We're teaching software to dig, and a full-size machine is too big and too dangerous to learn on. I'd like you to design a tracked 1:14 excavator that runs itself in our sandbox and loads a toy truck, all day if we keep swapping batteries. We'd build about ten a year for our own team. We have a small workshop with ordinary machines, and the people who use it will repair it on a bench with hand tools. It's a mid-priced research tool: cost matters, but a rig that's always down costs us more.

It should carry 0.24 kg of sand in the bucket, reach 450 mm from its turning axis at ground level, dig 150 mm deep and tip over a truck side 150 mm high. One dig, swing, tip and return should take under 10 s. It must turn round and round without winding anything up, and not fall over sideways with a full bucket at full reach. Driving at 50 mm/s is plenty. Keep it under 220 mm wide with the upper body straight, for our ramp, and under 9 kg so one person can lift it. I need 15 minutes on a charge. What the software learns has to carry over to real machines, so the arm should push and give way like theirs: if the bucket hits something hard it stalls, and nothing breaks. A raised full bucket may sink 10 mm a minute at most.

It needs camera views to both sides, ahead and into the bucket. We already have the cameras (32 mm square USB boards, holes on a 28 mm square, M12 lenses) and the computers (85 x 56 mm boards, M2.5 holes on 58 x 49 mm). A person must be able to take over by radio. If commands stop or someone hits the switch, everything stands still within half a second. Expect dry and damp sand everywhere, including on top.

---

## What the sandbox asks of the arm

I choose a boom of 302 mm, a stick of 157 mm and 84 mm from the bucket's pin to its teeth, with the boom's foot on the slew axis, 108 mm up.

- **Reach.** The stick opens to 31° below the boom's line, so foot to teeth is 528 mm. At ground level that is √(528² − 108²) = 517 mm.
- **Depth.** The boom drops to 13° below level, which puts the elbow 40 mm up. Stick and bucket hanging straight reach 157 + 84 − 40 = 201 mm down.
- **Truck.** With the boom at 65° the elbow is 383 mm up. A stick 57° down carries the bucket level, its pin 250 mm up. The teeth swing through 85 mm, so they clear 165 mm.
- **Worst lift.** I estimate boom 0.6 kg, stick 0.4 kg and bucket 0.2 kg. With the sand, (0.6 × 0.15 + 0.4 × 0.37 + 0.44 × 0.48) × 9.81 = 4.4 N m at the foot.

## Choices that fix the layout

| Question | Chosen | Alternative | Why it loses |
|---|---|---|---|
| Arm power | Oil cylinders | Motor-driven screws | 157 N at 36 mm/s is 5.7 W out. A plain screw at about 25% efficiency needs 23 W in, so each carries a large motor, and it locks where a real arm gives way |
| Boom lift | Two cylinders | One in the middle | With the boom level it gives 157 N × 48 mm = 7.5 N m against 4.4, which leaves about 6 N at the teeth |
| Boom shape | Bent | Straight | At its lowest its centre line is 82 mm up at the deck's front rim, which is 84 mm high |
| Slew bearing | Crossed-roller ring, 12 mm high | Two 5 mm ball bearings in that height | Their centres are 7 mm apart: 4.4 N m / 0.007 m = 630 N on each |

## Cylinders and their oil

All four cylinders have a 10 mm bore and a 5 mm rod. At 2 MPa each pushes 2 × 78.5 = 157 N and pulls 118 N. With the boom level, a 6 mm bore would give 2 × 56.5 N × 48 mm = 5.4 N m, little above the 4.4 of the lift.

| Joint | Worst lever | Available | Load |
|---|---|---|---|
| Boom | 38.7 mm, lowered | 2 × 157 N: 12.1 N m | 4.4 N m |
| Stick, lifting | 28.3 mm, folded in | 118 N: 3.3 N m | about 1.1 N m |
| Bucket, curling | 8.4 mm through the linkage, fully curled | 157 N: 1.3 N m | about 0.2 N m |

Four rods at 36 mm/s need 4 × 0.785 × 3.6 = 11.3 cm³/s. A pump of 0.1 cm³ a turn at 7,000 rpm gives 11.7.

Three rotary spools, each turned by a micro servo, meter the oil. A sprung ball opens at 2 MPa, so a stalled arm waits. The spools run with 0.008 mm of play in honed bores, because their leakage decides how fast a raised bucket sinks.

The lift cylinders push 10 mm outside the boom's faces. That bends their upper 4 mm pin with 157 × 10 / 6.1 = 257 MPa, so all pivot pins are hardened stainless steel.

## Slewing and driving in sand

**Slew.** The gearmotor gives 0.4 N m and 43 rpm. Through 80:17 that is about 1.7 N m after losses, and 55°/s. A slip ring of eight circuits carries the track motors and their encoders. The ring is sealed, and a pan running on a felt strip shuts in the gear.

**Tracks.** Each motor drives its sprocket through a closed gear case, with 0.54 N m rated. On an 18.3 mm pitch radius that pulls 30 N, at 57 mm/s. A skid turn in sand should take 0.4 to 0.5 N m, which is a thin margin.

**Tension.** A spring holds the idler with 6.83 × 20 = 137 N on a new chain. After 7 mm of take-up 89 N remain, against 2 × 42 N at the drive's peak, so no adjuster is needed. This margin of 6% is within a coil spring's tolerance, so each spring's force must be measured before fitting.

**Balance.** A steel plate of about 0.9 kg lies in the tail. About one chain line, the arm and load tip with 0.34 kg m. The rest resists with about 0.53.

## Pieces for ten machines a year

Only the track shoes' extruded bar is worth a die at this volume, and no mould pays, so shapes suit cutters, a laser and powder printing.

| Pieces | Material | Process and what it asks |
|---|---|---|
| Frames, deck, cheeks, boom and stick halves | Aluminium 6061-T6 | Milled; open pockets, mostly with 3.5 mm corners |
| Tank, tank floor, slew hub | Aluminium 6061-T6 | Turned |
| Track shoes, 920 a year | Aluminium 6061-T6 | Sawn from an extruded bar, drilled |
| Gears, sprockets, drive shafts | Free-cutting steel; brass for the tracks' middle gears | Turned, hobbed or milled |
| Bucket, rockers, ballast | Steel S235 | Laser-cut; bucket rolled and TIG-welded |
| Motor hood, belly cover | Steel DC01 | Laser-cut; hood bent |
| Barrels, glands, pistons, rollers | Brass C360 | Turned |
| Valve block | Brass C360 | Milled, drilled, honed |
| Rods, spools | Stainless 303 | Turned and ground |
| Pivot pins | Stainless 420 | Turned, hardened, ground |
| Camera mounts, covers, trays | PA12 | Powder-printed |

Boom and stick are each two hollow halves, screwed together, so the leads of sensors and lamps run inside and a cutter reaches every pocket. Motors, pump, servos, bearings, chain, slip ring, hose fittings and all electronics but the control board are bought.

## Eyes, wires and stopping

Two towers carry the side cameras. An arm from the left tower carries the front one, and a cradle under the stick looks at the bucket. Pegs and saddles set the aim, so a replaced camera looks the same way.

Tilt sensors on boom, stick and rocker are read against one on the deck. They keep sensors off the sandy pins, but shaking disturbs them; the filtering this takes is still to be worked out.

Four hoses run in clamps along the boom's back, with slack at the pivots. Most leads lie open on the deck and some loop over the tail. They are easy to change and easy to snag; ties to hold them down aren't in the model yet and must be added.

The main switch cuts pump, tracks and slew. A 1 F store then lets the servos centre the spools, in an estimated 0.15 s.

## Building and repairing it

1. Fit the slip ring, slew gear and ring to the lower frame, then the gear cases and tracks.
2. Equip the deck, bolt it to the ring, and add the towers, their cameras and the computer.
3. Close boom and stick, then pin the arm together from the deck outward. The control board goes in after the lift cylinders' lower pin, which slides in over its place.
4. Lay hoses and leads; fit the control board's hood and the battery; fill and bleed.

The slew motor lifts out with its plate and pinion. The arm's pins come out once an E-clip is off, but the lift cylinders' lower pin only after the control board. The sensors of boom and stick come out on their hatches with their plugs.

## Check against the brief

The model that follows doesn't have the relief and check valves called for below at the work ports, nor the watchdog circuit for the stop, and it can't be released for building until they are in.

- Bucket, 0.24 kg: met with dry sand. It holds about 180 cm³ struck, or 0.27 kg at 1.5 g/cm³. Loose damp sand can be lighter and may need a heap; to be tested.
- Reach 450 mm: met, 517 mm. Depth 150 mm: met, 201 mm. Truck side 150 mm: met, 165 mm.
- Cycle under 10 s: planned at 1.2 + 0.5 + 1.3 + 1.9 + 1.3 + 1.9 = 8.1 s; to be tested in sand.
- Endless turning: met. Only the slip ring's eight circuits cross the slew joint, which has no stop.
- Stability: calculated at about 1.5; to be tested on soft sand.
- Speed 50 mm/s: met on firm ground at the pack's rated 11.1 V, with 57 mm/s. Below about 9.7 V it falls short, so the end of a charge is to be tested. Skid turns are to be tested. If the speed falls short, faster track motors are needed; if the turns do, stronger ones.
- Width 220 mm: met, under 200 mm over side cameras and lead loops.
- Mass 9 kg: estimated at 7 kg; to be weighed.
- 15 minutes: missed by calculation. At an average of 55 W, 11.1 V × 1.5 Ah / 55 W = 18 minutes, but only if the whole charge is used. With the usual fifth left in to spare the cells it's 14.5, so a larger pack and pocket are needed unless the measured average is under 53 W. The pack lifts out by hand for a swap; work all day is to be tested.
- Sinking 10 mm a minute: estimated at 6 mm from the spools alone, which leaves 4 for the valves still to come at the work ports; to be tested. There are no brakes or holding valves.
- Stall without damage: missed. The relief guards the pump side only. A bucket driven into a wall may raise a shut cylinder to an estimated 6 MPa; the hoses burst above 10. Hydraulic hose should work at no more than a quarter of its burst pressure, so each of the spools' six work ports needs a relief valve that holds it to 10 / 4 = 2.5 MPa, and a check valve that draws in return oil, or a raised arm drops into the void that the blow leaves. These valves enlarge the valve block, and their leakage adds to the sinking. Still to be worked out are their seats and springs, their place in the block with its new drillings, and how to keep their leakage within the 4 mm a minute that the spools leave.
- Given cameras and computer: met, with mounts for 32 mm boards on a 28 mm square and for holes on 58 × 49 mm. Four views: a camera faces each way; what your lenses take in is to be checked.
- Takeover by radio: a receiver is fitted; to be tested, since it depends on the controller's program.
- Stop in 0.5 s: to be tested. It depends on the controller's program, and only gear friction holds slew and tracks. In case that program hangs, the control board needs a separate watchdog circuit, which is still to be designed. It must cut pump, tracks and slew once the controller's pulses have stopped for 0.1 s, and restart the controller, which must centre the spools before anything else. With 0.15 s for the spools, 0.5 − 0.1 − 0.15 = 0.25 s remain for the restart; how long this takes is to be tested.
- Sand: seals and covers are in place; to be tested.
- Bench repair: met, with screws and clips throughout; only the welded bucket, riveted shoes and pressed or glued pieces need more.
- Ordinary machines: enough for plain turning, milling and drilling. CNC milling of curved outlines, extrusion, laser cutting, rolling, TIG welding, printing, hobbing, honing, grinding and hardening must be ordered out, unless you tell us you have them.
- Cost: not costed; prices for ten sets must be gathered before release.

design.py (build123d, millimetres) builds the pieces and their assembly, and ends with product, the parts list, where each made piece names the folder of its shop programs. Its other words: bodies: what moves as one, the first standing still; joins: how the copies of a body hold; joints: a tree, each at 0 in the pose drawn; stops: copies that meet at the end of a range; loops: pins that close a linkage; couples: gears, screws, belts and cables; rolls: how it runs on the floor; springs: their two ends; cables: drawn only; order: each copy with the way it comes from, and how far; show: about six seconds of the product at work; along: threaded on before the wire is fixed; digs: goes into the ground; yearly: how many are made in a year; spec: the ratings, loads, sizes and flows of such a product; drives: what moves each axis; tools: tool points with their payload. Part 1 of 5:

FILE: design.py
"""Autonomous 1:14 hydraulic excavator: open deck, oil tank, four cameras."""

import math
from functools import cache

from build123d import *


SLEW, BOOM_ANGLE, STICK_ANGLE, BUCKET_ANGLE = -36, 14.5, -64.5, 4
SIDE_CAMERA_PAN, FRONT_CAMERA_TILT = 30, 15

# Fits and standard fasteners
PLAY, PRESS, LEAD, END_PLAY = 0.04, 0.03, 0.3, 0.1
PITCH = {2: 0.4, 2.5: 0.45, 3: 0.5, 4: 0.7, 5: 0.8, 8: 1}  # ISO 261 coarse; M8 fine
CLEAR = {2: 2.4, 2.5: 2.9, 3: 3.4, 4: 4.5}  # ISO 273 medium
PILOT = {2.2: 1.7, 2.9: 2.3}  # thread-forming screws in nylon
SINK = {2.5: 5.7, 3: 6.8}  # seats of ISO 10642 heads
DOWEL_D, DOWEL_L, DOWEL_DEPTH = 3, 8, 4.5
DOWEL_SLOT, DOWEL_FLOAT, DOWEL_CLEAR = DOWEL_D + PLAY / 2, 0.3, 3.3  # the second dowel of a pair floats each way in a slot, or has a wider hole
CLIP_GROOVE, CLIP_D, CLIP_T, CLIP_SLOT = 3.2, 7, 0.6, 0.65  # DIN 6799
CORNER = 3.5  # inside corners of milled pieces

# Track chain: ISO 606 04C with a bent lug on each side of every outer link
CHAIN_PITCH, CHAIN_BUSH, CHAIN_INSIDE, CHAIN_PLATE, CHAIN_HALF = 6.35, 3.3, 3.2, 0.75, 2.9
LUG_HEIGHT, LUG_W, LUG_REACH, LUG_HOLE, RIVET_SPAN, RIVET_D = 4.75, 5.6, 10.2, 3.4, 14.3, 3
SHOES, SHOE_W, SHOE_L, SHOE_T, GROUSER_H, GROUSER_SPAN = 46, 36, 12, 1.2, 1.8, 8
GAUGE, WHEELBASE, SPROCKET_TEETH, SPROCKET_D, TOOTH_W = 148, 234.5, 18, 39.8, 2.8
PITCH_R = CHAIN_PITCH / 2 / math.sin(math.pi / SPROCKET_TEETH)
CHAIN_LOW = GROUSER_H + SHOE_T + LUG_HEIGHT
AXLE_H = CHAIN_LOW + PITCH_R
SPROCKET, IDLER = (WHEELBASE / 2, AXLE_H), (-WHEELBASE / 2, AXLE_H)
HUB_D, HUB_FROM, HUB_TO, HUB_SEAT, HUB_RECESS = 24, -3.5, 11, 8, 10
HUB_NOSE, HUB_RELIEF = 7.8, (6.1, 2)
IDLER_W, YOKE_H, YOKE_L, YOKE_FORK = 7, 7, 23, 18
RECOIL, TAKE_UP = 4, 7  # the idler follows 2.4% of chain wear; from 2.2% a shoe can come out
# 6.8 N/mm: 137 N on a new chain, 164 N at the recoil stop, and 89 N at the end of the take-up, where the drive's greatest pull asks 2 x 42 N
SPRING_D, SPRING_WIRE, SPRING_COILS, SPRING_L, SPRING_FREE = 8.5, 1.5, 22, 47, 67
GUIDE_L, GUIDE_SEAT, GUIDE_HOLE, GUIDE_DEPTH = 65, 3.98, 4.2, 17.5
SPRING_WALL = (IDLER[0] + YOKE_L + SPRING_L, AXLE_H, 0)
ROLLER_D, ROLLER_FLANGE, ROLLER_W, ROLLER_TREAD, AXLE_D = 10, 14, 11.6, 8.4, 4
LOWER_ROLLERS = [(-85 + 33 * k, CHAIN_LOW + CHAIN_HALF + ROLLER_D / 2) for k in range(6)]
UPPER_ROLLERS = [(36, 44.5), (-45, 44.5)]

# Track frame: x along, y up, z outward from the chain's plane
CHANNEL, FRAME_HALF, FRAME_BAND, FRAME_SLOPE = 6, 10, 11, 5
FRAME_LOW, FRAME_WAIST, CHANNEL_TOP, SPRING_TOP, FRAME_TOP = 11, 21, 23.2, 31, 37
FRAME_NOSE, IDLER_GAP, FRAME_END = -130, -96, 92
FRAME_SCREWS = [(x, 31) for x in (-43, -35, 22, 38)]
FRAME_DOWELS = [(x, 27) for x in (-54, 30)]
FRAME_SEAT = 7.5
ROCK_GUARDS, ROCK_GUARD_L, ROCK_GUARD_H = (-84, 28), 38, 4

# Track drive
MODULE, BACKLASH, PINION_TEETH, WHEEL_TEETH, GEAR_W = 1, 0.1, 17, 30, 5
MOTOR_BEARING = 160  # direction from the middle gear to the motor
MID_GEAR = (SPROCKET[0] - MODULE * WHEEL_TEETH, AXLE_H)
MOTOR_REACH = MODULE * (PINION_TEETH + WHEEL_TEETH) / 2
TRACK_MOTOR = (MID_GEAR[0] + MOTOR_REACH * math.cos(math.radians(MOTOR_BEARING)), AXLE_H + MOTOR_REACH * math.sin(math.radians(MOTOR_BEARING)))
CASE_BOLT = (52, 27)
CASE_OUTLINE = [(*MID_GEAR, 19.5), (*SPROCKET, 19.5), (*TRACK_MOTOR, 16.5), (*CASE_BOLT, 4.5)]
CASE_T, GEAR_ROOM, MOTOR_RECESS = 11, 6, 2
CASE_SCREWS, CASE_DOWEL = [(99, AXLE_H + 15.6), (102, AXLE_H - 15.2)], (105, AXLE_H + 15.6)
MID_BORE, SHAFT_SHOULDER, SHAFT_THREAD = 4.05, 7.2, 6.5
SHAFT_D, SHAFT_FLAT, FLAT_FROM = 6, 2.5, -4
BEARING_D, BEARING_W, MAIN_D, MAIN_W, MAIN_BOSS = 10, 3, 13, 5, (18, 2)  # MR106 in the gear case, 686 next to the sprocket
MAIN_FACE = MAIN_W - FRAME_HALF
BEARING_SEAT, MAIN_SEAT, JOURNAL, BEARING_LIP = BEARING_D + 0.01, MAIN_D + 0.01, SHAFT_D + 0.005, 1.5  # the outer rings slide in H7, the inner ones are tight on k5
MOTOR_BOSS, MOTOR_SHAFT, MOTOR_FLAT, ENCODER_L = 7, 4, 1.5, 6
TRACK_MOTOR_D, TRACK_GEARBOX, TRACK_CAN, TRACK_HOLES = 20, 21, 25, 15  # 20GA face, M2.5; 6 mm stay free between the two encoders
SLEW_MOTOR_D, SLEW_GEARBOX, SLEW_CAN, SLEW_HOLES = 25, 25, 31, 17  # 25GA face, M3
PINION_BORE = (MOTOR_SHAFT + PLAY, MOTOR_FLAT + PLAY / 2)

# Lower frame
BELLY, LEG_TOP, CEILING, BODY_TOP, COVER_T = 20, 38, 48, 54, 1
BODY_HALF = GAUGE / 2 - FRAME_HALF
DRUM_D, DRUM_ROOM, TUNNEL_FROM, TUNNEL_TO, TUNNEL_ROOM = 88, 74, 44, 86, 27
TUNNEL_WALL, BODY_CORNER = 3, 5.5
GASKET_D, GASKET_T, GASKET_GAP = 33, 2, 1.4  # squeezed 30% between gear case and tunnel
TUNNEL_HALF = BODY_HALF - CASE_T - GASKET_GAP
MOTOR_MOUTH = [(*TRACK_MOTOR, TRACK_MOTOR_D / 2 + 0.6), *[(TRACK_MOTOR[0] - 10, TRACK_MOTOR[1] + up, 3.2) for up in (3.5, -3.5)]]  # passes a motor with its socket
COVER_SCREWS = [(x, s * y) for x, y in ((-38, 36), (32, 42), (82.5, 30)) for s in (-1, 1)]

# Slew
RING_BORE, RING_SPLIT, RING_D, RING_H, RING_INNER_PCD, RING_OUTER_PCD, RING_SEAT = 20, 41, 70, 12, 28, 57, 3.3  # RU42
SLEW_TEETH, SLEW_FLANGE, SLEW_FACE, SLEW_SPIGOT, SLEW_PINION_W = 80, 4, 6, 44, 6
SLEW_CUP_D, PINION_HUB, PINION_DROP = RING_D + 6, (10, 3.6), 8
MOTOR_PLATE_T, MOTOR_PLATE_R, MOTOR_PLATE_EAR, MOTOR_PLATE_SPIGOT = 4, 15, 19, (28, 3.8)
SLEW_MOTOR_BEARING, SLEW_CENTRES = 230, MODULE * (SLEW_TEETH + PINION_TEETH) / 2
RING_LOW = BODY_TOP + SLEW_FLANGE
SLEW_HUB_D, SLEW_HUB_T, SLEW_HUB_SPIGOT = 39, 4, 3.5
SLIP_D, SLIP_L, SLIP_PCD, SLIP_ROTOR, HUB_BORE = 12.5, 16, 18, 6, 12
INDEX_R, INDEX_BEARING, INDEX_L = 50, -55, 20
GUARD_H, GUARD_WALL, GUARD_LUG_R, GUARD_LUGS = 12, 1.6, 47, (0, 175, 280)
GUARD_FLOOR, GUARD_MOUTH, FELT_T, FELT_H = 1.4, 83, 4, 8

# Deck: x toward the bucket, y to the left, heights from the ground
DECK_LOW = RING_LOW + RING_H + SLEW_HUB_T
FLOOR, RIM_TOP, RIM = DECK_LOW + 4, DECK_LOW + 10, 3
DECK_FRONT, DECK_CORNER, DECK_TAIL, DECK_HALF = 112, -142, -172, 86
RIB_Y, RIB_FROM = 35.5, 44
BALLAST_T, BALLAST_FRONT, BALLAST_HALF = 10, -63, 62
BALLAST_TOP = FLOOR + BALLAST_T
CHEEK_T = 6
CHEEK_SCREWS, CHEEK_DOWELS = (-24, 13, 35), (-14, 43)
CABLE_WAY, CABLE_WAY_D = (24, 88), 16  # an XT30 plug passes its grommet

# Arm: each link has x from its pivot to the next, y up, z to the right
FOOT, BOOM_L, STICK_L = (0, 108), 302, 157
PIVOT_D, EYE_PIN, PIN_TAIL = 5, 4, 1.8
BUSH_D, BUSH_L, BUSH_FLANGE, SHIM = 7, 6, 9, 0.5
BUSH_BORE = PIVOT_D + PRESS  # closes to size as it is pressed in
BOOM_HALF, STICK_HALF, LINK_WALL, EDGE_FLANGE, PANEL = 15, 10, 3, 2, 0.8
CHEEK_IN, FORK_IN = BOOM_HALF + SHIM + END_PLAY, STICK_HALF + SHIM + END_PLAY
BOOM_OUTLINE = [(0, 0, 12), (149, -143, -170), (BOOM_L, 0, 10), (140, 14, 65)]
BOOM_FORK, LAMP, BOOM_SEAM, SEAM_W = 32, (182, 46), [(57, 60), (72, 2)], 1.5
BOOM_SCREWS = [(45, 31), (110, 65), (212, 46), (80, 19), (190, 28), (246, 12)]
BOOM_DOWELS, BOOM_SEAT, BOOM_HATCH = [(52, 10), (218, 20)], 10.5, (211, 34, -21)
LIFT_BASE, LIFT_PIN, LIFT_OUT = (51, 86), (156, 58), 25
CROWD_BASE, CROWD_PIN, CURL_BASE = (154, 88), (-43, 27), (14, 42)
STICK_OUTLINE = [(5, 4, 15), (STICK_L, 0, 7), (30, -31, 60), (-14, 21, 16), (*CROWD_PIN, 6.5)]
STICK_SCREWS, STICK_DOWELS = [(-14, 28), (56, 19), (119, 2)], [(-20, 16), (108, 4)]
STICK_SEAT, STICK_HATCH = 6.5, (81, 5, -4)
ROCKER_PIVOT, ROCKER_L, LINK_L, LINK_PIN, LINK_R, EAR_T = (132, 1), 34, 33, (-3, 23), 5, 3
LUG_OUT, WELD_PLAY = 6, 0.3
EAR_IN = FORK_IN + WELD_PLAY
BACK_CLAMPS, NOSE_CLAMPS, CLAMP_SCREW, CLAMP_FLOOR = (36, 100), (-128, -82), 3, 2
LANES = (7.8, 10.9, 13.8)  # two hoses and a cable on each side of the boom's back
BOOM_WIRE_HOLE, STICK_WIRE_HOLE, WIRE_HOLE = (78, 37), (24, 14), 12  # a JST ZH plug of five ways passes; a slit grommet then shuts the hole and grips the lead
TRUNK_LEAD, BUS_LEAD, CAMERA_LEAD, PINCH = 2.4, 1.5, 2.4, 0.2  # each grip is this much tighter than its lead
LAMP_STUD, LAMP_HOLE = 6, 6.2  # a JST ZH plug of two ways, 5.7 across its corners, passes
HATCH, HATCH_T, HATCH_WINDOW, HATCH_RIB, HATCH_SCREWS = (44, 17, 4), 2.4, (30, 12, CORNER), (20, 1.1, 2), [(-18.5, -4), (18.5, 4)]
SENSOR = (14, 9, 3)
ROCKER_SENSOR, SHIELD_FROM, SHIELD_STEP, SHIELD_WALL, SHIELD_SCREWS = 21.7, 6, 11, 1.2, [(8.5, -2.8), (8.5, 2.8)]  # along the rocker
LEAD_CLIP_SCREW, LEAD_CLIP_TURN, LEAD_CLIP_REACH, LEAD_CLIP_T = (24, -3), 30, 5, 0.9

# Bucket
BUCKET_W, SHELL_T, BUCKET_SIDE_T = 70, 1.5, 1.5
BUCKET_BACK, BUCKET_MOUTH, BUCKET_HEEL, BUCKET_R, BUCKET_WRAP, BUCKET_FLOOR = 8, 4, 33, 28, 153, 38
LIP_T, LIP_LAP, LIP_LAND, TEETH, TOOTH_L, TOOTH_ROOT, TOOTH_TIP, TOOTH_BEVEL, TOOTH_EDGE = 3, 8, 2, 5, 11, 7, 4, 12, 1
SHELL_W = BUCKET_W - 2 * BUCKET_SIDE_T
WEAR_T, WEAR_W, WEAR_WRAP, WEAR_FLOOR = 1, 62, 70, 25

# Cylinders: z from the base pin
BORE, ROD_D, BARREL_D, COLLAR_D, PORT_FLAT = 10, 5, 13, 18, 8.5
EYE_R, EYE_W, EYE_L, EYE_NECK = 5, 6, 11, 7
BASE_COLLAR, HEAD_COLLAR, BASE_PORT, HEAD_PORT = 17, 14, 12.5, 9
BORE_FLOOR, PISTON_L, PISTON_NOSE, PISTON_GROOVE = 10, 8, 2, (7.5, 2)
GLAND_THREAD, GLAND_PITCH, GLAND_GRIP, GLAND_REACH, GLAND_FLANGE, GLAND_FLATS = 12, 0.75, 5, 10, 3, 16
PORT_RELIEF, RELIEF_DEPTH, SEAL_RAMP = 10.6, HEAD_PORT + 1.8, 1
SEAL_BORE, SEAL_NECK, SEAL_W = 12.6, 11, 1.5
ROD_GROOVE, ROD_SEALS, ROD_THREAD, ROD_RELIEF = (6.6, 1.3), (-3.2, 1.2), 5, (2.3, 1.2)
LIFT, CROWD, CURL = (122, 70), (132, 80), (96, 53)  # closed length and stroke
ROD_SOCKET = ROD_THREAD + 0.8

# Oil supply
TANK_X, TANK_D, TANK_H, TANK_WALL, TANK_SHOULDER, TANK_ROOF = -104, 80, 89, 3, 16, 8
TANK_FLOOR, TANK_THREAD, TANK_NECK, TANK_SPIGOT, TANK_SEAL, TANK_SUMP = 13, 76, 2, 8, 76.4, 68
CAP_D, CAP_H, FILLER, CAP_SPIGOT, CAP_RELIEF, CAP_VENT, BREATHER = 44, 4, 30, 8, (28.4, 2), 4, (10, 3)
BREATHER_SEAT = BREATHER[0] - 0.2  # the porous disc is squeezed 2%
TANK_BOLT_R, TANK_BOLTS, SUCTION_BEARING, TANK_PORT_H, TANK_PORT_THREAD = 26, (60, 180, 270), -45, 6.5, 6.5
# The suction is 4 across or more throughout: 0.9 m/s, and 0.2 bar at 0.7 l/min of cold grade 32 oil
SUCTION_THREAD, SUCTION_WAY, STRAINER, STRAINER_GRIP, STRAINER_WELL = 8, 4.5, (16, 30), 4, 9
# Pressure and return are 3 across or more from pump to tank, but for the relief's own inlet. At 20 C they lose 1.6 bar, so the pump takes 0.041 N m at relief pressure
MAIN_THREAD, MAIN_WAY, MAIN_STUD, MAIN_GRIP, MAIN_FLATS, MAIN_BORE, MAIN_L = 5, 4.2, 3.5, 4.7, 8, 3, 12
# The return leaves its diffuser level and along the wall, at 0.2 m/s
RETURN_BEARING, DIFFUSER_R, DIFFUSER, DIFFUSER_SPIGOT, DIFFUSER_WELL = -7, 26, (10, 16), (7, 4), 9.5
DIFFUSER_BORE, DIFFUSER_ROOF, OUTLET_D, OUTLETS = 5, 2, 4.5, (4, 10.5)
PUMP_X, PUMP_Y, PUMP_H, PUMP_SIZE, PUMP_L, PUMP_INLET, PUMP_OUTLET = 70, -62, 98, 24, 26, -6, 8
MOUNT_T, MOUNT_W, MOUNT_TOP, MOUNT_SCREW, PUMP_BOLT, PUMP_MOTOR_BOLT, MOUNT_SEAT = 10, 37.2, 119, 12, 15.5, 9.5, 3.5
PUMP_PILOT, PUMP_MOTOR_D, PUMP_MOTOR_FACE = 10, 28, 8
HOOD_L, HOOD_W, HOOD_H, HOOD_T, HOOD_WINDOW, HOOD_WINDOW_R = 38, 40, 39, 1, (24, 27), 5
HOOD_INNER_LEG = 24
VALVE_L, VALVE_W, VALVE_LOW, VALVE_TOP = 30, 58, -12, 16  # heights from the spools
VALVE_AT = (-43, 22.5, FLOOR - VALVE_LOW)
SPOOLS, SPOOL_D, SPOOL_SEAL, SPOOL_GROOVE, SPOOL_HEAD, SPOOL_SLOT = (9, 25, 41), 8, 12, (6.4, 1.3), (14, 3.5), (3.85, 2)
SPOOL_LAND = SPOOL_D - 0.008  # ground to suit its honed bore
SPOOL_NECK, FLUTE_W, FLUTE_END, NOTCH = (5.4, 2.5), 1.5, 5, 0.45
FLUTE_FLOOR = SPOOL_NECK[0] / 2 + 0.1
GALLERY_X, GALLERY, OIL_WAY, BRIDGE_H = 8, 5.75, 2.5, 10.5
THROAT, THROAT_STATION, THROAT_SIDE = 1.2, 3.5, 2.75
PORT_STATION, PORT_SIDE, PORT_DEPTH = 3.9, 3.2, 9  # the nipples stand 10 apart or more, which admits a 5 mm spanner or slit socket
WORK_PORTS, THROATS = [[(s * x, y - s * side) for y in SPOOLS for s in (1, -1)] for x, side in ((PORT_STATION, PORT_SIDE), (THROAT_STATION, THROAT_SIDE))]
TWIN_PORTS = [(-3 * x, y) for x, y in WORK_PORTS[:2]]  # for the second lift cylinder
BRIDGES = [(math.copysign(VALVE_L / 2, x), y, BRIDGE_H) for x, y in WORK_PORTS[:2]]  # mouths of the drillings that join each boom port to its twin
VALVE_SCREWS = [(-2, 17), (8, 33)]
RELIEF_Y, RELIEF_SEAT, RELIEF_BORE, RELIEF_BALL, RELIEF_SPRING = 51, 0.5, 2, 3, (3.6, 0.5, 8)
RELIEF_FREE, RELIEF_THREAD, GALLERY_THREAD = 9.8, 7.2, 4
TAIL_SEAL, SPOOL_TAIL, PLATE_T, PLATE_HOLE, PLATE_SCREWS = 9.6, 3.5, 1.5, 8.2, (17, 33)
SPOOL_CLIP, SPOOL_CLIP_SLOT, SPOOL_CLIP_AT = (5, 11, 0.7), 0.75, -VALVE_L / 2 - PLATE_T - END_PLAY  # DIN 6799
SPOOL_RAMP, SPOOL_RAMP_ANGLE = 0.9, 20  # ISO 3601-2 lead-in for the tail seal
SPOOL_RAMP_D = SPOOL_LAND - 2 * SPOOL_RAMP * math.tan(math.radians(SPOOL_RAMP_ANGLE))
SERVO_X, SERVO_L, SERVO_W, SERVO_H, SERVO_HOLES, SPLINE_D = -15.5, 23, 12, 24, (-8.5, 19.5), 4.8
HORN_D, HORN_TOP, HORN_T, HORN_CRANK = 12.5, 8.5, 2, 4.5
SERVO_FEET = [(12, VALVE_AT[1] + y) for y in PLATE_SCREWS]
OIL_BAR, SPOOL_TURN, ROD_SPEED = 20, 40, 36
SPOOL_LAP, SPOOL_FULL = 5, {"boom": 24, "stick": 19, "bucket": 19}  # degrees at which a notch opens, and at which it gives full speed
FITTING_L, UNION_NUT, ELBOW_H, ELBOW_L = 10, 5, 3.5, 9

# Cameras and electrics
TOWER_X, TOWER_Y, TOWER_W, TOWER_D, TOWER_TOP, TOWER_WALL = -88, 76, 42, 26, 157, 3
TOWER_BORDER, TOWER_PANEL, TOWER_VENT, TOWER_BRACE = 7, 1.4, (14, 12), (2, 40)  # vent and brace: width, height
TOWER_FEET, ARM_SCREWS = [(-13, 23), (13, 23)], [(-6, 135), (6, 135)]
TOWER_FOOT, ARM_FLANGE, TRAY_FOOT = 8, 6, 6
CAMERA_W, CAMERA_D, CAMERA_WALL, CAMERA_HOLES, CAMERA_BOARD, CAMERA_PIVOT, LENS_D = 38, 20, 2, 28, -3, 3, 14
FRONT_CAMERA, STICK_CAMERA, CRADLE_T = (-14, 68, 171), (64, -25), 3
PEG_BEHIND, PEG_D, PEG_L, PEG_HOLE, SADDLE, SADDLE_HALF = 8, 3, 2.5, 3.2, (-12, 4), 6  # from the pivot of a camera
PLUG_DOME, CAMERA_HOLE = (16, 5), 9  # the lead's plug passes; a slit grommet then shuts the hole and grips the lead
STICK_MOUNT_SCREWS = [(x, z) for x in (45, 88) for z in (-4.5, 4.5)]
LID_FROM, LID_TO, LID_IN, LID_TOP, LID_T, LID_SCREWS = -61, 40, -54, 90, 2, [(-55, -77), (30, -77)]
ESC_AT, RECEIVER_AT, DECK_SENSOR = (4, -69), (-34, -69), (100, 27)
PACK_AT, PACK, POCKET_H, POCKET_FLOOR, POCKET_SCREW, PAD_T = (-124, -61), (20, 35, 72), 60, 4, 9, 2
PAD_GAP, PAD_H = 1.4, 40  # the side pads are squeezed 30%
PACK_SOCKET = (PACK_AT[0], PACK_AT[1] + 9, FLOOR + POCKET_FLOOR + PAD_T + PACK[2])
TRAY_X, TRAY_SIDES, TRAY_TOP, TRAY_T, TRAY_BOSS, TRAY_SCREWS = -145, (-62, 52), 157, 4, 4, [(-159, -19), (-159, 19)]
TRAY_LEDGE, TRAY_FINGER, COMPUTER_LEAD, COMPUTER_LEAD_Y = (16, 27), (152.3, 154.6), 3.2, 47
BUMPER_DEPTH, BUMPER_T, BUMPER_R, BUMPER_POST, BUMPER_SEAT, BUMPER_BOSS = 26.5, 3, 9, 9, 3.7, 1.8  # the computer's cover
BUMPER_SCREWS = [(y, z) for y in (TRAY_SIDES[0] + 5, TRAY_SIDES[1] - 4.7) for z in (92.7, 140)]
VENT_W, VENT_L, VENT_PITCH, VENTS, VENT_ROWS, VENT_Y = 2.5, 14, 6, 9, (103, 135), 10
COMPUTER_H = 124
HEADER_AT, HEADER_PINS, HEADER_PLUG_H = (-10, 24.5, 4.1), (49, 3.2, 6), 14  # the 40-pin header
COMPUTER_HOLES = [(y, COMPUTER_H + z) for y in (39, -19) for z in (-24.5, 24.5)]  # Raspberry Pi, 58 x 49
SWITCH_AT, SWITCH_BUSH = (-135, 58, 132), 12
BOARD_AT, BOARD_L, BOARD_W, BOARD_T, STANDOFF_H = (62, 60), 88, 44, 1.6, 5
BOARD_R, BOARD_HOLE = 2, 3.2
BOARD_HOLES = [(x, y) for x in (-40, 40) for y in (-18, 18)]
BOARD_HOOD_X, BOARD_HOOD_Y, BOARD_HOOD_H = (-52, 49.5), (-24.5, 26), 31.5  # from the middle of the board's underside
BOARD_HOOD_WAYS = [(-52, -28, BOARD_HOOD_H - LID_T), (17, 24, 12)]  # notches for leads in its inner wall: from, to, height
SOCKETS = {
    "battery": (-27, 17), "pump power": (-13, 17), "computer": (14, 17.5), "arm sensors": (29.5, 17.5),
    "tracks": (-29.5, -17.5), "slew": (-17.5, -17.5), "track encoders": (-7, -17.5), "pump signal": (1.5, -17.5), "receiver": (9, -17.5), "index": (17.5, -17.5), "deck sensor": (29.5, -17.5),
    "servo 1": (-37.5, -8), "servo 2": (-37.5, 0), "servo 3": (-37.5, 8),
}


# ---------------------------------------------------------------- sketches and features

LOW, HIGH = (Align.CENTER, Align.CENTER, Align.MIN), (Align.CENTER, Align.CENTER, Align.MAX)
X, Y, Z = Vector(1, 0, 0), Vector(0, 1, 0), Vector(0, 0, 1)
SIDES = (-1, 1)  # right, left


def polar(radius, angle, centre=(0, 0)):
    return centre[0] + radius * math.cos(math.radians(angle)), centre[1] + radius * math.sin(math.radians(angle))


def heading(a, b):
    return math.degrees(math.atan2(b[1] - a[1], b[0] - a[0]))


def bolt_circle(pcd, count):
    return [polar(pcd / 2, 360 * k / count) for k in range(count)]


def on(points, z):
    return [(x, y, z) for x, y in points]


def tangent(a, b):
    """Outward direction of the line that runs anticlockwise from circle a to circle b."""
    return heading(a, b) - math.degrees(math.acos((a[2] - b[2]) / math.dist(a[:2], b[:2])))


def wrap(circles, grow=0, plane=Plane.XY):
    """Arcs and tangents anticlockwise round circles (x, y, r); a negative r is a hollow."""
    circles = [(x, y, r + grow) for x, y, r in circles]
    pairs = list(zip(circles, circles[1:] + circles[:1]))
    with BuildSketch(plane) as sketch:
        with BuildLine():
            for k, (a, b) in enumerate(pairs):
                come, go = tangent(*pairs[k - 1]), tangent(a, b)
                turn = (go - come) % 360 - (360 if a[2] < 0 else 0)
                ThreePointArc(polar(a[2], come, a), polar(a[2], come + turn / 2, a), polar(a[2], go, a))
                Line(polar(a[2], go, a), polar(b[2], go, b))
        make_face()
    return sketch.sketch


def outline(points, radius=0, plane=Plane.XY):
    """A polygon with rounded corners."""
    if sum(a[0] * b[1] - a[1] * b[0] for a, b in zip(points, [*points[1:], points[0]])) < 0:
        points = points[::-1]
    with BuildSketch(plane) as sketch:
        Polygon(*points, align=None)
        if radius:
            fillet(sketch.vertices(), radius)
    return sketch.sketch


def lathe_section(*points):
    """Half section of a round piece from (diameter, z); a third number chamfers that corner."""
    corners = []
    for k, (d, z, *cut) in enumerate(points):
        for near in (points[k - 1], points[(k + 1) % len(points)]) if cut else ():
            corners.append(polar(cut[0], heading((d / 2, z), (near[0] / 2, near[1])), (d / 2, z)))
        corners += [] if cut else [(d / 2, z)]
    return outline(corners, plane=Plane.XZ)


def sharp(sketch):
    """The vertices of a sketch at which its outline kinks."""
    ends = [(edge @ t, edge % t) for edge in sketch.edges() for t in (0, 1)]
    ways = lambda vertex: [way for at, way in ends if (at - Vector(vertex)).length < 1e-4]
    return [v for v in sketch.vertices() if abs(ways(v)[0].dot(ways(v)[1])) < 0.999]


def gear_outline(teeth, z=0):
    """Involute teeth of 20 degrees, the first on +x."""
    pitch = MODULE * teeth / 2
    base, tip, root = pitch * math.cos(math.radians(20)), pitch + MODULE, pitch - 1.25 * MODULE
    involute = lambda r: math.tan(math.acos(min(base / r, 1))) - math.acos(min(base / r, 1))
    half = lambda r: math.degrees((math.pi * MODULE / 2 - BACKLASH) / (2 * pitch) + involute(pitch) - involute(r))
    with BuildSketch() as tooth:
        with BuildLine():
            for s in SIDES:
                ThreePointArc(*[polar(r, s * half(r)) for r in (base, pitch, tip)])
            ThreePointArc(*[polar(tip, s * half(tip)) for s in (-1, 0, 1)])
            sunk = min(base, root) - MODULE
            Polyline(*[polar(r, s * half(base)) for r, s in ((base, 1), (sunk, 1), (sunk, -1), (base, -1))])
        make_face()
    with BuildSketch(Plane.XY.offset(z)) as sketch:
        Circle(root)
        with PolarLocations(0, teeth):
            add(tooth.sketch)
    return sketch.sketch


def flatted(d, flat, z=0):
    """Section of a shaft with a flat on +y."""
    with BuildSketch(Plane.XY.offset(z)) as sketch:
        Circle(d / 2)
        with Locations((0, flat + d / 2)):
            Rectangle(d, d, mode=Mode.SUBTRACT)
    return sketch.sketch


def block(xs, ys, zs, mode=Mode.ADD):
    """A box between two x, two y and two z."""
    with Locations((min(xs), min(ys), min(zs))):
        Box(*[abs(b - a) for a, b in (xs, ys, zs)], align=Align.MIN, mode=mode)


def boss(places, d, height, out=Z):
    with Locations(*[Plane(p, z_dir=out) for p in places]):
        Cylinder(d / 2, height, align=LOW)


def holes(places, d, depth, out=Z, lead=0):
    """Holes into a face that looks along out, with a lead-in chamfer or countersink."""
    with Locations(*[Plane(p, z_dir=out) for p in places]):
        Cylinder(d / 2, depth, align=HIGH, mode=Mode.SUBTRACT)
        if lead:
            Cone(d / 2, d / 2 + lead, lead, align=HIGH, mode=Mode.SUBTRACT)


def countersunk(places, size, depth):
    holes(places, CLEAR[size], depth, lead=(SINK[size] - CLEAR[size]) / 2)


def tapped(places, size, depth, out=Z):
    """Blind threads, with the tap drill two pitches deeper."""
    holes(places, size, depth, out)
    holes(places, size - PITCH[size], depth + 2 * PITCH[size], out)


def dowel_slot(part, dowels, out):
    """For the second of two dowels: it points at the first, so their distance may scatter."""
    first, second = map(Vector, dowels)
    slot = wrap([(s * DOWEL_FLOAT, 0, DOWEL_SLOT / 2) for s in SIDES], plane=Plane(second, second - first, out))
    extrude(slot, -DOWEL_DEPTH, mode=Mode.SUBTRACT)
    chamfer(part.edges(Select.LAST).group_by(Axis(second, out))[-1], LEAD)


def hole_and_slot(part, dowels, out=Z):
    """A reamed hole locates the piece on its first dowel, and a slot clocks it on the second."""
    holes(dowels[:1], DOWEL_D, DOWEL_DEPTH, out, LEAD)
    dowel_slot(part, dowels, out)


# ---------------------------------------------------------------- where the links stand

UPRIGHT = Rot(90, 0, 0)
FLIP = Rot(180, 0, 0)
BOTH_FACES = (Location(), FLIP)
DECK = Rot(0, 0, SLEW)
ARM = DECK * UPRIGHT
BOOM = ARM * Pos(*FOOT) * Rot(0, 0, BOOM_ANGLE)
STICK = BOOM * Pos(BOOM_L, 0) * Rot(0, 0, STICK_ANGLE)
BUCKET = STICK * Pos(STICK_L, 0) * Rot(0, 0, BUCKET_ANGLE)


def point(frame, *xyz):
    return list((frame * Pos(*xyz)).position)


def way(frame, vector):
    return list((frame * Pos(vector)).position - frame.position)


def seen(frame, xy, within=ARM):
    """A point of one link in the plane of another."""
    return tuple(point(within.inverse() * frame, *xy)[:2])


def corner_angle(a, b, opposite):
    return math.degrees(math.acos((a * a + b * b - opposite * opposite) / (2 * a * b)))


def apex(a, from_a, b, from_b):
    """The point left of the line a to b at these distances from its ends."""
    return polar(from_a, heading(a, b) + corner_angle(from_a, math.dist(a, b), from_b), a)


def along(a, b):
    return ARM * Pos(*a) * Rot(0, 0, heading(a, b))


def flank(a, b, at):
    """On the straight flank from circle a to circle b, where it touches circle at: y outward."""
    return Pos(*polar(at[2], tangent(a, b), at)) * Rot(0, 0, tangent(a, b) - 90)


def facing(at, out):
    return Plane(at, z_dir=out).location


def track(side, xy=(0, 0), out=0, turn=0):
    """On a track's side, with z pointing outward."""
    return Pos(xy[0], side * (GAUGE / 2 + out), xy[1]) * Rot(-90 * side, 0, 0) * Rot(0, 0, -side * turn)


def meshed(angle, teeth, bearing, mate_teeth):
    """How a gear stands that meshes, in the direction bearing, with one that stands at angle."""
    return bearing + 180 + 180 / mate_teeth - (angle - bearing) * teeth / mate_teeth


def galleries(y):
    """Where the pressure and the return gallery cross that station of the valve block."""
    return [(s * GALLERY_X, y, s * GALLERY) for s in SIDES]


def barrel_length(stroke):
    return BORE_FLOOR + PISTON_L + stroke + GLAND_REACH


class Ram:
    """A cylinder between two pins: z along it, the ports on +x."""

    def __init__(self, name, base, tip, size, side=0):
        self.name, (self.closed, self.stroke) = name, size
        self.out = math.dist(base, tip) - self.closed
        self.base = along(base, tip) * Plane((0, 0, side), x_dir=Y, z_dir=X).location
        self.head = self.base * Pos(0, 0, barrel_length(self.stroke))
        self.piston = self.base * Pos(0, 0, BORE_FLOOR + PISTON_L + self.out)
        self.eye = self.base * Pos(0, 0, self.closed + self.out)
        hoses = ((BASE_PORT, Z if side else -Z), (barrel_length(self.stroke) - HEAD_PORT, -Z))
        self.ports = [self.base * Plane((PORT_FLAT, 0, z), x_dir=hose, z_dir=X).location for z, hose in hoses]


KNUCKLE = apex(seen(STICK, ROCKER_PIVOT), ROCKER_L, seen(BUCKET, LINK_PIN), LINK_L)
ROCKER, LINK = along(seen(STICK, ROCKER_PIVOT), KNUCKLE), along(KNUCKLE, seen(BUCKET, LINK_PIN))
RAMS = [
    Ram("right lift", LIFT_BASE, seen(BOOM, LIFT_PIN), LIFT, LIFT_OUT),
    Ram("left lift", LIFT_BASE, seen(BOOM, LIFT_PIN), LIFT, -LIFT_OUT),
    Ram("crowd", seen(BOOM, CROWD_BASE), seen(STICK, CROWD_PIN), CROWD),
    Ram("curl", seen(STICK, CURL_BASE), KNUCKLE, CURL),
]
BOOM_BACK = flank(BOOM_OUTLINE[3], BOOM_OUTLINE[0], BOOM_OUTLINE[0])
BOOM_NOSE = flank(BOOM_OUTLINE[2], BOOM_OUTLINE[3], BOOM_OUTLINE[2])
STICK_BELLY = flank(STICK_OUTLINE[0], STICK_OUTLINE[1], STICK_OUTLINE[0]) * Rot(0, 0, 180)
CLAMPS = [BOOM_BACK * Pos(s, 0) for s in BACK_CLAMPS] + [BOOM_NOSE * Pos(s, 0) for s in NOSE_CLAMPS]
HATCHES = [Pos(x, y, PANEL - half) * Rot(0, 0, turn) * FLIP for (x, y, turn), half in ((BOOM_HATCH, BOOM_HALF), (STICK_HATCH, STICK_HALF))]
SHIELD = ROCKER * FLIP * Pos(0, 0, EAR_IN + EAR_T)
LEAD_CLIP = STICK * Pos(*LEAD_CLIP_SCREW, STICK_HALF - PANEL) * Rot(0, 0, LEAD_CLIP_TURN)
BUCKET_CENTRE = (BUCKET_BACK + BUCKET_R, BUCKET_HEEL)
LIP = Pos(*polar(BUCKET_FLOOR, 90 - BUCKET_WRAP, polar(BUCKET_R, 180 - BUCKET_WRAP, BUCKET_CENTRE))) * Rot(0, 0, 90 - BUCKET_WRAP) * Rot(-90, 0, 0)
MID_TURN = meshed(0, WHEEL_TEETH, 180, WHEEL_TEETH)
PINION_TURN = meshed(MID_TURN, WHEEL_TEETH, MOTOR_BEARING, PINION_TEETH)
SLEW_MOTOR = polar(SLEW_CENTRES, SLEW_MOTOR_BEARING)
SLEW_SHAFT = DECK * Pos(*SLEW_MOTOR, FLOOR) * Rot(0, 0, meshed(-SLEW, SLEW_TEETH, SLEW_MOTOR_BEARING, PINION_TEETH)) * FLIP
SLEW_MOTOR_SCREWS = [(0, s * SLEW_HOLES / 2) for s in SIDES]
MOTOR_PLATE = DECK * Pos(*SLEW_MOTOR, FLOOR)
MOTOR_PLATE_FEET = [(SLEW_MOTOR[0] + s * MOTOR_PLATE_EAR, SLEW_MOTOR[1]) for s in SIDES]
TRACK_MOTOR_SCREWS = [polar(TRACK_HOLES / 2, a, TRACK_MOTOR) for a in (90, 270)]
GUARD_SCREWS = [polar(GUARD_LUG_R, a) for a in GUARD_LUGS]
CHEEK_FEET = [(x, s * (CHEEK_IN + CHEEK_T / 2)) for s in SIDES for x in CHEEK_SCREWS]
VALVE_FEET = [(VALVE_AT[0] + x, VALVE_AT[1] + y) for x, y in VALVE_SCREWS]
MOUNT_FEET = [(PUMP_X + MOUNT_T / 2, PUMP_Y + s * MOUNT_SCREW) for s in SIDES]
TANK_FEET = [polar(TANK_BOLT_R, a, (TANK_X, 0)) for a in TANK_BOLTS]
BALLAST_DOWELS = [polar(TANK_BOLT_R, a, (TANK_X, 0)) for a in (120, 330)]
DECK_DOWELS = [(x, s * (CHEEK_IN + CHEEK_T / 2)) for s in SIDES for x in CHEEK_DOWELS] + BALLAST_DOWELS
TOWER_SCREWS = [(TOWER_X + x, s * (TOWER_Y - y)) for s in SIDES for x, y in TOWER_FEET]
POCKET_FEET = [(PACK_AT[0], PACK_AT[1] + s * POCKET_SCREW) for s in SIDES]
BOARD_FEET = [(BOARD_AT[0] + x, BOARD_AT[1] + y) for x, y in BOARD_HOLES]
TANK = DECK * Pos(TANK_X, 0, BALLAST_TOP)
TANK_PORTS = [Rot(0, 0, a) * facing((TANK_D / 2 - 1, 0, TANK_PORT_H), X) for a in (SUCTION_BEARING, RETURN_BEARING)]
DIFFUSER_SEAT = Rot(0, 0, RETURN_BEARING) * Pos(DIFFUSER_R, 0, TANK_FLOOR)
VALVE = DECK * Pos(*VALVE_AT)
SPOOL_PLACES = [VALVE * Plane((0, y, 0), x_dir=Z, z_dir=X).location for y in SPOOLS]
SERVOS = [VALVE * Plane((SERVO_X - VALVE_AT[0], y, 0), x_dir=Z, z_dir=-X).location for y in SPOOLS]
CROSS_WAYS = [  # plugged drillings across the valve block: mouth, depth
    (facing((VALVE_L / 2, RELIEF_Y, -GALLERY), X), VALVE_L / 2 + GALLERY_X), *[(facing(mouth, mouth[0] * X), abs(mouth[0] - twin[0])) for mouth, twin in zip(BRIDGES, TWIN_PORTS)]]
RELIEF = VALVE * Pos(GALLERY_X, RELIEF_Y)
RELIEF_BALL_H = RELIEF_SEAT + math.sqrt(RELIEF_BALL**2 - RELIEF_BORE**2) / 2
RELIEF_SPRING_H = RELIEF_BALL_H + math.sqrt(RELIEF_BALL**2 - (RELIEF_SPRING[0] - 2 * RELIEF_SPRING[1]) ** 2) / 2
PUMP = DECK * Plane((PUMP_X, PUMP_Y, PUMP_H), x_dir=Y, z_dir=X).location
TOWERS = [DECK * Pos(TOWER_X, s * TOWER_Y) * Rot(0, 0, 90 + 90 * s) for s in SIDES]
CAMERAS = [
    *[DECK * Pos(TOWER_X, s * (TOWER_Y + CAMERA_PIVOT), TOWER_TOP + CAMERA_W / 2) * Rot(0, 0, s * (90 - SIDE_CAMERA_PAN)) * Pos(-CAMERA_PIVOT, 0) for s in SIDES],
    DECK * Pos(*FRONT_CAMERA) * Rot(0, FRONT_CAMERA_TILT, 0) * Pos(-CAMERA_PIVOT, 0),
    STICK * STICK_BELLY * Pos(*STICK_CAMERA) * UPRIGHT * Pos(-CAMERA_PIVOT, 0),
]
CAMERA_POSTS = [(i * CAMERA_HOLES / 2, j * CAMERA_HOLES / 2) for i in SIDES for j in SIDES]
COMPUTER = DECK * Plane((TRAY_X - TRAY_T - TRAY_BOSS, 0, COMPUTER_H), x_dir=-Y, z_dir=-X).location
BOARD = DECK * Pos(*BOARD_AT, FLOOR + STANDOFF_H)
CHAIN_WHEELS = [(*SPROCKET, PITCH_R), *[(*at, ROLLER_D / 2 + CHAIN_HALF) for at in UPPER_ROLLERS], (*IDLER, PITCH_R)]


@cache
def outer_links():
    """The middle of each outer link, stepped off along the chain's line from the sprocket's tip."""
    line, step = [], 0.02
    for k, wheel in enumerate(CHAIN_WHEELS):
        ahead = CHAIN_WHEELS[(k + 1) % len(CHAIN_WHEELS)]
        come, go = tangent(CHAIN_WHEELS[k - 1], wheel), tangent(wheel, ahead)
        turn, start = math.degrees(step / wheel[2]), polar(wheel[2], go, wheel)
        line += [polar(wheel[2], come + n * turn, wheel) for n in range(int((go - come) % 360 / turn))]
        line += [polar(n * step, go + 90, start) for n in range(int(math.dist(start, polar(ahead[2], go, ahead)) / step))]
    first = line.index(max(line))
    pins = [line[first]]
    for at in line[first:] + line[:first]:
        if math.dist(at, pins[-1]) >= CHAIN_PITCH - step / 2:
            pins.append(at)
    return [Pos((a[0] + b[0]) / 2, (a[1] + b[1]) / 2) * Rot(0, 0, heading(a, b)) for a, b in zip(pins[: 2 * SHOES : 2], pins[1::2])]


# ---------------------------------------------------------------- undercarriage


def make_lower_frame():
    """X-shaped body, hollow from below for the track motors and the slip ring; each motor enters through an end wall, on which its gasket seals."""
    legs = [(-46, 20), (-62, 48), (-62, BODY_HALF), (-30, BODY_HALF), (-20, 48), (4, 48), (14, BODY_HALF), (TUNNEL_FROM, BODY_HALF), (TUNNEL_FROM, TUNNEL_HALF), (TUNNEL_TO, TUNNEL_HALF)]
    with BuildPart() as part:
        with BuildSketch(Plane.XY.offset(BELLY)) as plan:
            add(outline(legs + [(x, -y) for x, y in legs[::-1]]))
            fillet([v for v in plan.vertices() if abs(v.Y) < BODY_HALF - 1], BODY_CORNER)
        extrude(amount=LEG_TOP - BELLY)
        with BuildSketch(Plane.XY.offset(LEG_TOP)) as drum:
            Circle(DRUM_D / 2)
            Rectangle(TUNNEL_TO, 68, align=(Align.MIN, Align.CENTER))
            with Locations((TUNNEL_FROM, 0)):
                Rectangle(TUNNEL_TO - TUNNEL_FROM, 2 * TUNNEL_HALF, align=(Align.MIN, Align.CENTER))
            fillet(sharp(drum), BODY_CORNER)
        extrude(amount=BODY_TOP - LEG_TOP)
        revolve(lathe_section((0, BODY_TOP), (SLEW_SPIGOT - PLAY, BODY_TOP), (SLEW_SPIGOT - PLAY, BODY_TOP + 2, LEAD), (0, BODY_TOP + 2)))
        with BuildSketch(Plane.XY.offset(BELLY)) as room:
            Circle(DRUM_ROOM / 2)
            Rectangle(TRACK_MOTOR[0], 52, align=(Align.MIN, Align.CENTER))
            with Locations((TRACK_MOTOR[0], 0)):
                Rectangle(TUNNEL_ROOM, 2 * (TUNNEL_HALF - TUNNEL_WALL))
            fillet(sharp(room), BODY_CORNER)
        extrude(amount=CEILING - BELLY, mode=Mode.SUBTRACT)
        extrude(wrap(MOTOR_MOUTH, plane=Plane.XZ), BODY_HALF, both=True, mode=Mode.SUBTRACT)
        holes([(0, 0, BODY_TOP + 2)], SLIP_D + 0.1, 10, lead=LEAD)
        holes(on(bolt_circle(SLIP_PCD, 3), BODY_TOP + 2), 2.5, 10)
        holes(on(bolt_circle(RING_OUTER_PCD, 6), BODY_TOP), 3, 10)
        holes([(INDEX_R, 0, BODY_TOP)], 6.1, 3)
        tapped(on(COVER_SCREWS, BELLY), 3, 6, -Z)
        for s in SIDES:
            tapped([(x, s * BODY_HALF, z) for x, z in FRAME_SCREWS], 3, 8.5, s * Y)
            holes([(x, s * BODY_HALF, z) for x, z in FRAME_DOWELS], DOWEL_D, DOWEL_DEPTH, s * Y, LEAD)
    return part.part


def make_belly_cover():
    half = [(-43, 41), (20, 41), (30, TUNNEL_HALF), (TUNNEL_TO + 1, TUNNEL_HALF)]
    with BuildPart() as part:
        extrude(outline(half + [(x, -y) for x, y in half[::-1]], 4), COVER_T)
        holes(on(COVER_SCREWS, COVER_T), CLEAR[3], COVER_T)
    return part.part


@cache
def make_right_track_frame():
    """A channel with a sloped shoulder and two rock guards, slotted for the idler; its inner wall closes the gear case."""
    guard = [(0, 0), (ROCK_GUARD_H, ROCK_GUARD_H), (ROCK_GUARD_L - ROCK_GUARD_H, ROCK_GUARD_H), (ROCK_GUARD_L, 0)]
    sole = [(FRAME_NOSE + 10, FRAME_LOW), *[(x + run, FRAME_LOW - drop) for x in ROCK_GUARDS for run, drop in guard], (FRAME_END, FRAME_LOW)]
    wall = FRAME_HALF - CHANNEL
    with BuildSketch() as side:
        add(outline([(FRAME_NOSE, AXLE_H - 7), *sole, (FRAME_END, FRAME_TOP), (FRAME_NOSE + 5, FRAME_TOP), (FRAME_NOSE, AXLE_H + 7)]))
        fillet([v for v in side.vertices() if IDLER_GAP < v.X < FRAME_END - 1], CORNER)
    with BuildPart() as part:
        with BuildSketch(Plane.XY.offset(-FRAME_HALF)) as inner:
            add(side.sketch)
            add(wrap(CASE_OUTLINE))
            for x, y in UPPER_ROLLERS:
                add(wrap([(x, y, 4.5), (x, AXLE_H, 7)]))
            fillet([v for v in sharp(inner) if v.X > IDLER_GAP], CORNER)
        extrude(amount=wall)
        extrude(Pos(0, 0, -CHANNEL) * side.sketch, CHANNEL + FRAME_HALF)
        block((IDLER_GAP, FRAME_END), (FRAME_WAIST, FRAME_TOP), (FRAME_HALF, FRAME_BAND))
        shoulder = [(FRAME_TOP, FRAME_BAND - FRAME_SLOPE), (FRAME_TOP, FRAME_BAND), (FRAME_TOP - FRAME_SLOPE, FRAME_BAND)]
        extrude(outline(shoulder, plane=Plane.YZ), WHEELBASE, both=True, mode=Mode.SUBTRACT)
        for end, top in ((WHEELBASE, CHANNEL_TOP), (SPRING_WALL[0], SPRING_TOP), (IDLER_GAP, FRAME_TOP)):
            room = [(-WHEELBASE, -CHANNEL), (end, -CHANNEL), (end, CHANNEL), (-WHEELBASE, CHANNEL)]
            extrude(outline(room, 3.1, Plane.XZ), -top, mode=Mode.SUBTRACT)
        with BuildSketch():
            with Locations((IDLER[0] + (RECOIL - TAKE_UP) / 2, AXLE_H)):
                SlotCenterToCenter(RECOIL + TAKE_UP, AXLE_D + END_PLAY)
        extrude(amount=FRAME_HALF, both=True, mode=Mode.SUBTRACT)
        holes([SPRING_WALL], GUIDE_HOLE, GUIDE_DEPTH, -X, LEAD)  # the spring's guide slides here
        holes(on(LOWER_ROLLERS, FRAME_HALF), AXLE_D, wall, lead=LEAD)
        holes(on(LOWER_ROLLERS + UPPER_ROLLERS, -CHANNEL), 3, wall)
        holes(on(FRAME_SCREWS + [CASE_BOLT], FRAME_BAND), CLEAR[3], FRAME_BAND + FRAME_HALF)
        holes(on(FRAME_SCREWS + [CASE_BOLT], FRAME_BAND), 6, FRAME_BAND - FRAME_SEAT)
        countersunk(on(CASE_SCREWS, -CHANNEL), 3, wall)
        boss(on([SPROCKET], -CHANNEL), *MAIN_BOSS)
        holes(on([SPROCKET], -FRAME_HALF), MAIN_SEAT, MAIN_W, -Z, LEAD)
        holes(on([SPROCKET], -FRAME_HALF), MAIN_D - BEARING_LIP, FRAME_HALF, -Z)
        dowel_slot(part, on([MID_GEAR, CASE_DOWEL], -FRAME_HALF), -Z)
        holes(on([MID_GEAR], -FRAME_HALF), AXLE_D, 3, -Z, LEAD)
        holes(on([TRACK_MOTOR], -FRAME_HALF), 6, 2, -Z)  # room for the motor's shaft
        hole_and_slot(part, on(FRAME_DOWELS, -FRAME_HALF), -Z)
    return part.part


def other_hand(piece):
    with BuildPart() as part:
        add(piece)
        mirror(about=Plane.XY, mode=Mode.REPLACE)
    return part.part


def make_left_track_frame():
    return other_hand(make_right_track_frame())


@cache
def make_right_gear_case():
    with BuildPart() as part:
        extrude(wrap(CASE_OUTLINE), -CASE_T)
        with BuildSketch() as room:
            for at, teeth in ((SPROCKET, WHEEL_TEETH), (MID_GEAR, WHEEL_TEETH), (TRACK_MOTOR, PINION_TEETH)):
                with Locations(at):
                    Circle(MODULE * (teeth + 2) / 2 + 0.7)
            SlotCenterPoint(TRACK_MOTOR, TRACK_MOTOR_SCREWS[0], SINK[2.5] + 3)
        extrude(amount=-GEAR_ROOM, mode=Mode.SUBTRACT)
        holes(on([SPROCKET], -GEAR_ROOM), BEARING_SEAT, BEARING_W + END_PLAY, lead=LEAD)
        holes(on([SPROCKET], -GEAR_ROOM), BEARING_D - BEARING_LIP, BEARING_W + 0.6)
        holes(on([CASE_DOWEL], 0), DOWEL_D, DOWEL_DEPTH, lead=LEAD)
        holes(on([MID_GEAR], -GEAR_ROOM), AXLE_D, 4, lead=LEAD)
        holes(on([TRACK_MOTOR], -CASE_T), TRACK_MOTOR_D + 0.5, MOTOR_RECESS, -Z)
        holes(on([TRACK_MOTOR], -GEAR_ROOM), MOTOR_BOSS, CASE_T)
        countersunk(on(TRACK_MOTOR_SCREWS, -GEAR_ROOM), 2.5, CASE_T)
        holes(on(CASE_SCREWS, 0), 3, CASE_T)
        tapped(on([CASE_BOLT], 0), 3, 8.3)  # blind, since the gasket lies behind it
    return part.part


def make_left_gear_case():
    return other_hand(make_right_gear_case())

@cache
def make_track_pinion():
    """Slides onto the shaft's flat, and is shut in between gear case and track frame."""
    with BuildPart() as part:
        extrude(gear_outline(PINION_TEETH), GEAR_W)
        extrude(flatted(*PINION_BORE), GEAR_W, mode=Mode.SUBTRACT)
    return part.part


@cache
def make_middle_gear():
    with BuildPart() as part:
        extrude(gear_outline(WHEEL_TEETH), GEAR_W / 2, both=True)
        holes([(0, 0, GEAR_W / 2)], MID_BORE, GEAR_W, lead=LEAD)
    return part.part


@cache
def make_drive_shaft():
    """The last wheel of the train, cut on the sprocket's shaft."""
    inner, outer, end = -FRAME_HALF - GEAR_ROOM, -FRAME_HALF, HUB_SEAT - 0.3
    with BuildPart() as part:
        revolve(lathe_section(
            (0, inner - BEARING_W), (JOURNAL, inner - BEARING_W), (JOURNAL, inner), (SHAFT_SHOULDER, inner), (SHAFT_SHOULDER, outer), (JOURNAL, outer),
            (JOURNAL, MAIN_FACE), (SHAFT_D - PLAY, MAIN_FACE + 0.5), (SHAFT_D - PLAY, end, LEAD), (0, end)))
        extrude(gear_outline(WHEEL_TEETH, (inner + outer) / 2), GEAR_W / 2, both=True)
        block((-SHAFT_D, SHAFT_D), (SHAFT_FLAT - PLAY / 2, SHAFT_D), (FLAT_FROM, end), Mode.SUBTRACT)
        tapped([(0, 0, end)], 3, SHAFT_THREAD)
    return part.part


def tooth_gap():
    return wrap([(PITCH_R, 0, CHAIN_BUSH / 2 + 0.08), (PITCH_R + 3, 0, 3.1)])


@cache
def make_sprocket():
    """Toothed rim on a drum like a final drive's; its nose clamps the main bearing's inner ring against the shaft's shoulder."""
    half = TOOTH_W / 2
    with BuildPart() as part:
        revolve(lathe_section(
            (0, MAIN_FACE), (HUB_NOSE, MAIN_FACE), (HUB_NOSE, HUB_FROM), (HUB_D, HUB_FROM, 0.5), (HUB_D, -half), (SPROCKET_D, -half, 0.6), (SPROCKET_D, half, 0.6), (HUB_D, half),
            (HUB_D, HUB_TO - 1.5, 1), (15, HUB_TO - 1.5), (15, HUB_TO, 0.5), (0, HUB_TO)))
        with BuildSketch():
            with PolarLocations(0, SPROCKET_TEETH):
                add(tooth_gap())
        extrude(amount=half, both=True, mode=Mode.SUBTRACT)
        extrude(flatted(SHAFT_D, SHAFT_FLAT, HUB_FROM), HUB_TO - HUB_FROM, mode=Mode.SUBTRACT)
        holes([(0, 0, MAIN_FACE)], *HUB_RELIEF, -Z)
        holes([(0, 0, HUB_TO)], HUB_RECESS, HUB_TO - HUB_SEAT)
    return part.part


@cache
def make_idler():
    """The chain's plates run on its treads, and its rib runs between them."""
    tread, rib, half = 2 * (PITCH_R - CHAIN_HALF), 2 * PITCH_R - CHAIN_BUSH - 0.2, IDLER_W / 2
    with BuildPart() as part:
        revolve(lathe_section((0, -half), (tread, -half), (tread, -TOOTH_W / 2), (rib, -TOOTH_W / 2), (rib, TOOTH_W / 2, LEAD), (tread, TOOTH_W / 2), (tread, half, LEAD), (0, half)))
        holes([(0, 0, half)], AXLE_D, IDLER_W, lead=LEAD)
    return part.part


@cache
def make_idler_yoke():
    half, gap = CHANNEL - 0.15, IDLER_W / 2 + 0.15
    with BuildPart() as part:
        extrude(outline([(-4.5, -half), (YOKE_L, -half), (YOKE_L, half), (-4.5, half)], 0.8), YOKE_H / 2, both=True)
        extrude(outline([(-10, -gap), (YOKE_FORK, -gap), (YOKE_FORK, gap), (-10, gap)], 2.2), YOKE_H / 2, both=True, mode=Mode.SUBTRACT)
        holes([(0, half, 0)], AXLE_D, 2 * half, Y)
        holes([(YOKE_L, 0, 0)], GUIDE_SEAT, YOKE_L - YOKE_FORK + 1, X, LEAD)
    return part.part


def make_roller():
    half, tread = ROLLER_W / 2, ROLLER_TREAD / 2
    with BuildPart() as part:
        revolve(lathe_section((0, -half), (ROLLER_FLANGE, -half), (ROLLER_FLANGE, -tread), (ROLLER_D, -tread), (ROLLER_D, tread), (ROLLER_FLANGE, tread), (ROLLER_FLANGE, half, LEAD), (0, half)))
        holes([(0, 0, half)], AXLE_D, ROLLER_W, lead=LEAD)
    return part.part


def shoe_section():
    corners = [(SHOE_L / 2, 0), (SHOE_L / 2, -SHOE_T)]
    corners += [(GROUSER_SPAN / 2 + x, -SHOE_T - y) for x, y in ((1, 0), (0.6, GROUSER_H), (-0.6, GROUSER_H), (-1, 0))]
    return corners + [(-x, y) for x, y in corners[::-1]]


def make_shoe():
    with BuildPart() as part:
        extrude(outline(shoe_section()), SHOE_W / 2, both=True)
        holes([(0, 0, s * RIVET_SPAN / 2) for s in SIDES], RIVET_D + 0.1, SHOE_T, Y)
    return part.part


# ---------------------------------------------------------------- slew and deck


def make_slew_gear():
    """A cup that centres the slewing ring, toothed round its lip."""
    top = SLEW_FLANGE + RING_H
    with BuildPart() as part:
        revolve(lathe_section((0, 0), (SLEW_CUP_D, 0, 0.5), (SLEW_CUP_D, top), (0, top)))
        extrude(gear_outline(SLEW_TEETH, top), -SLEW_FACE)
        holes([(0, 0, top)], RING_D, RING_H, lead=0.5)
        holes([(0, 0, 0)], SLEW_SPIGOT, SLEW_FLANGE, -Z)
        holes(on(bolt_circle(RING_OUTER_PCD, 6), SLEW_FLANGE), CLEAR[3], SLEW_FLANGE)
    return part.part


def make_slew_pinion():
    """Driven by the shaft's flat, on which a set screw in its hub bears."""
    hub, length = PINION_HUB
    with BuildPart() as part:
        extrude(gear_outline(PINION_TEETH), SLEW_PINION_W)
        boss([(0, 0, 0)], hub, length, -Z)
        extrude(flatted(*PINION_BORE), SLEW_PINION_W, both=True, mode=Mode.SUBTRACT)
        holes([(0, hub / 2, -length / 2)], 2, hub / 2, Y)
    return part.part


def make_motor_plate():
    """Centres the slew motor in the deck, and lifts out upward with motor and pinion."""
    spigot, depth = MOTOR_PLATE_SPIGOT
    with BuildPart() as part:
        extrude(wrap([(-MOTOR_PLATE_EAR, 0, 4), (0, 0, MOTOR_PLATE_R), (MOTOR_PLATE_EAR, 0, 4), (0, 0, MOTOR_PLATE_R)]), MOTOR_PLATE_T)
        revolve(lathe_section((0, -depth), (spigot - PLAY, -depth, LEAD), (spigot - PLAY, 0), (0, 0)))
        holes([(0, 0, MOTOR_PLATE_T)], SLEW_MOTOR_D + 0.4, MOTOR_PLATE_T)
        holes([(0, 0, 0)], MOTOR_BOSS, depth)
        holes(on(SLEW_MOTOR_SCREWS, -depth), CLEAR[3], depth, -Z, (SINK[3] - CLEAR[3]) / 2)
        holes([(s * MOTOR_PLATE_EAR, 0, MOTOR_PLATE_T) for s in SIDES], CLEAR[3], MOTOR_PLATE_T)
    return part.part
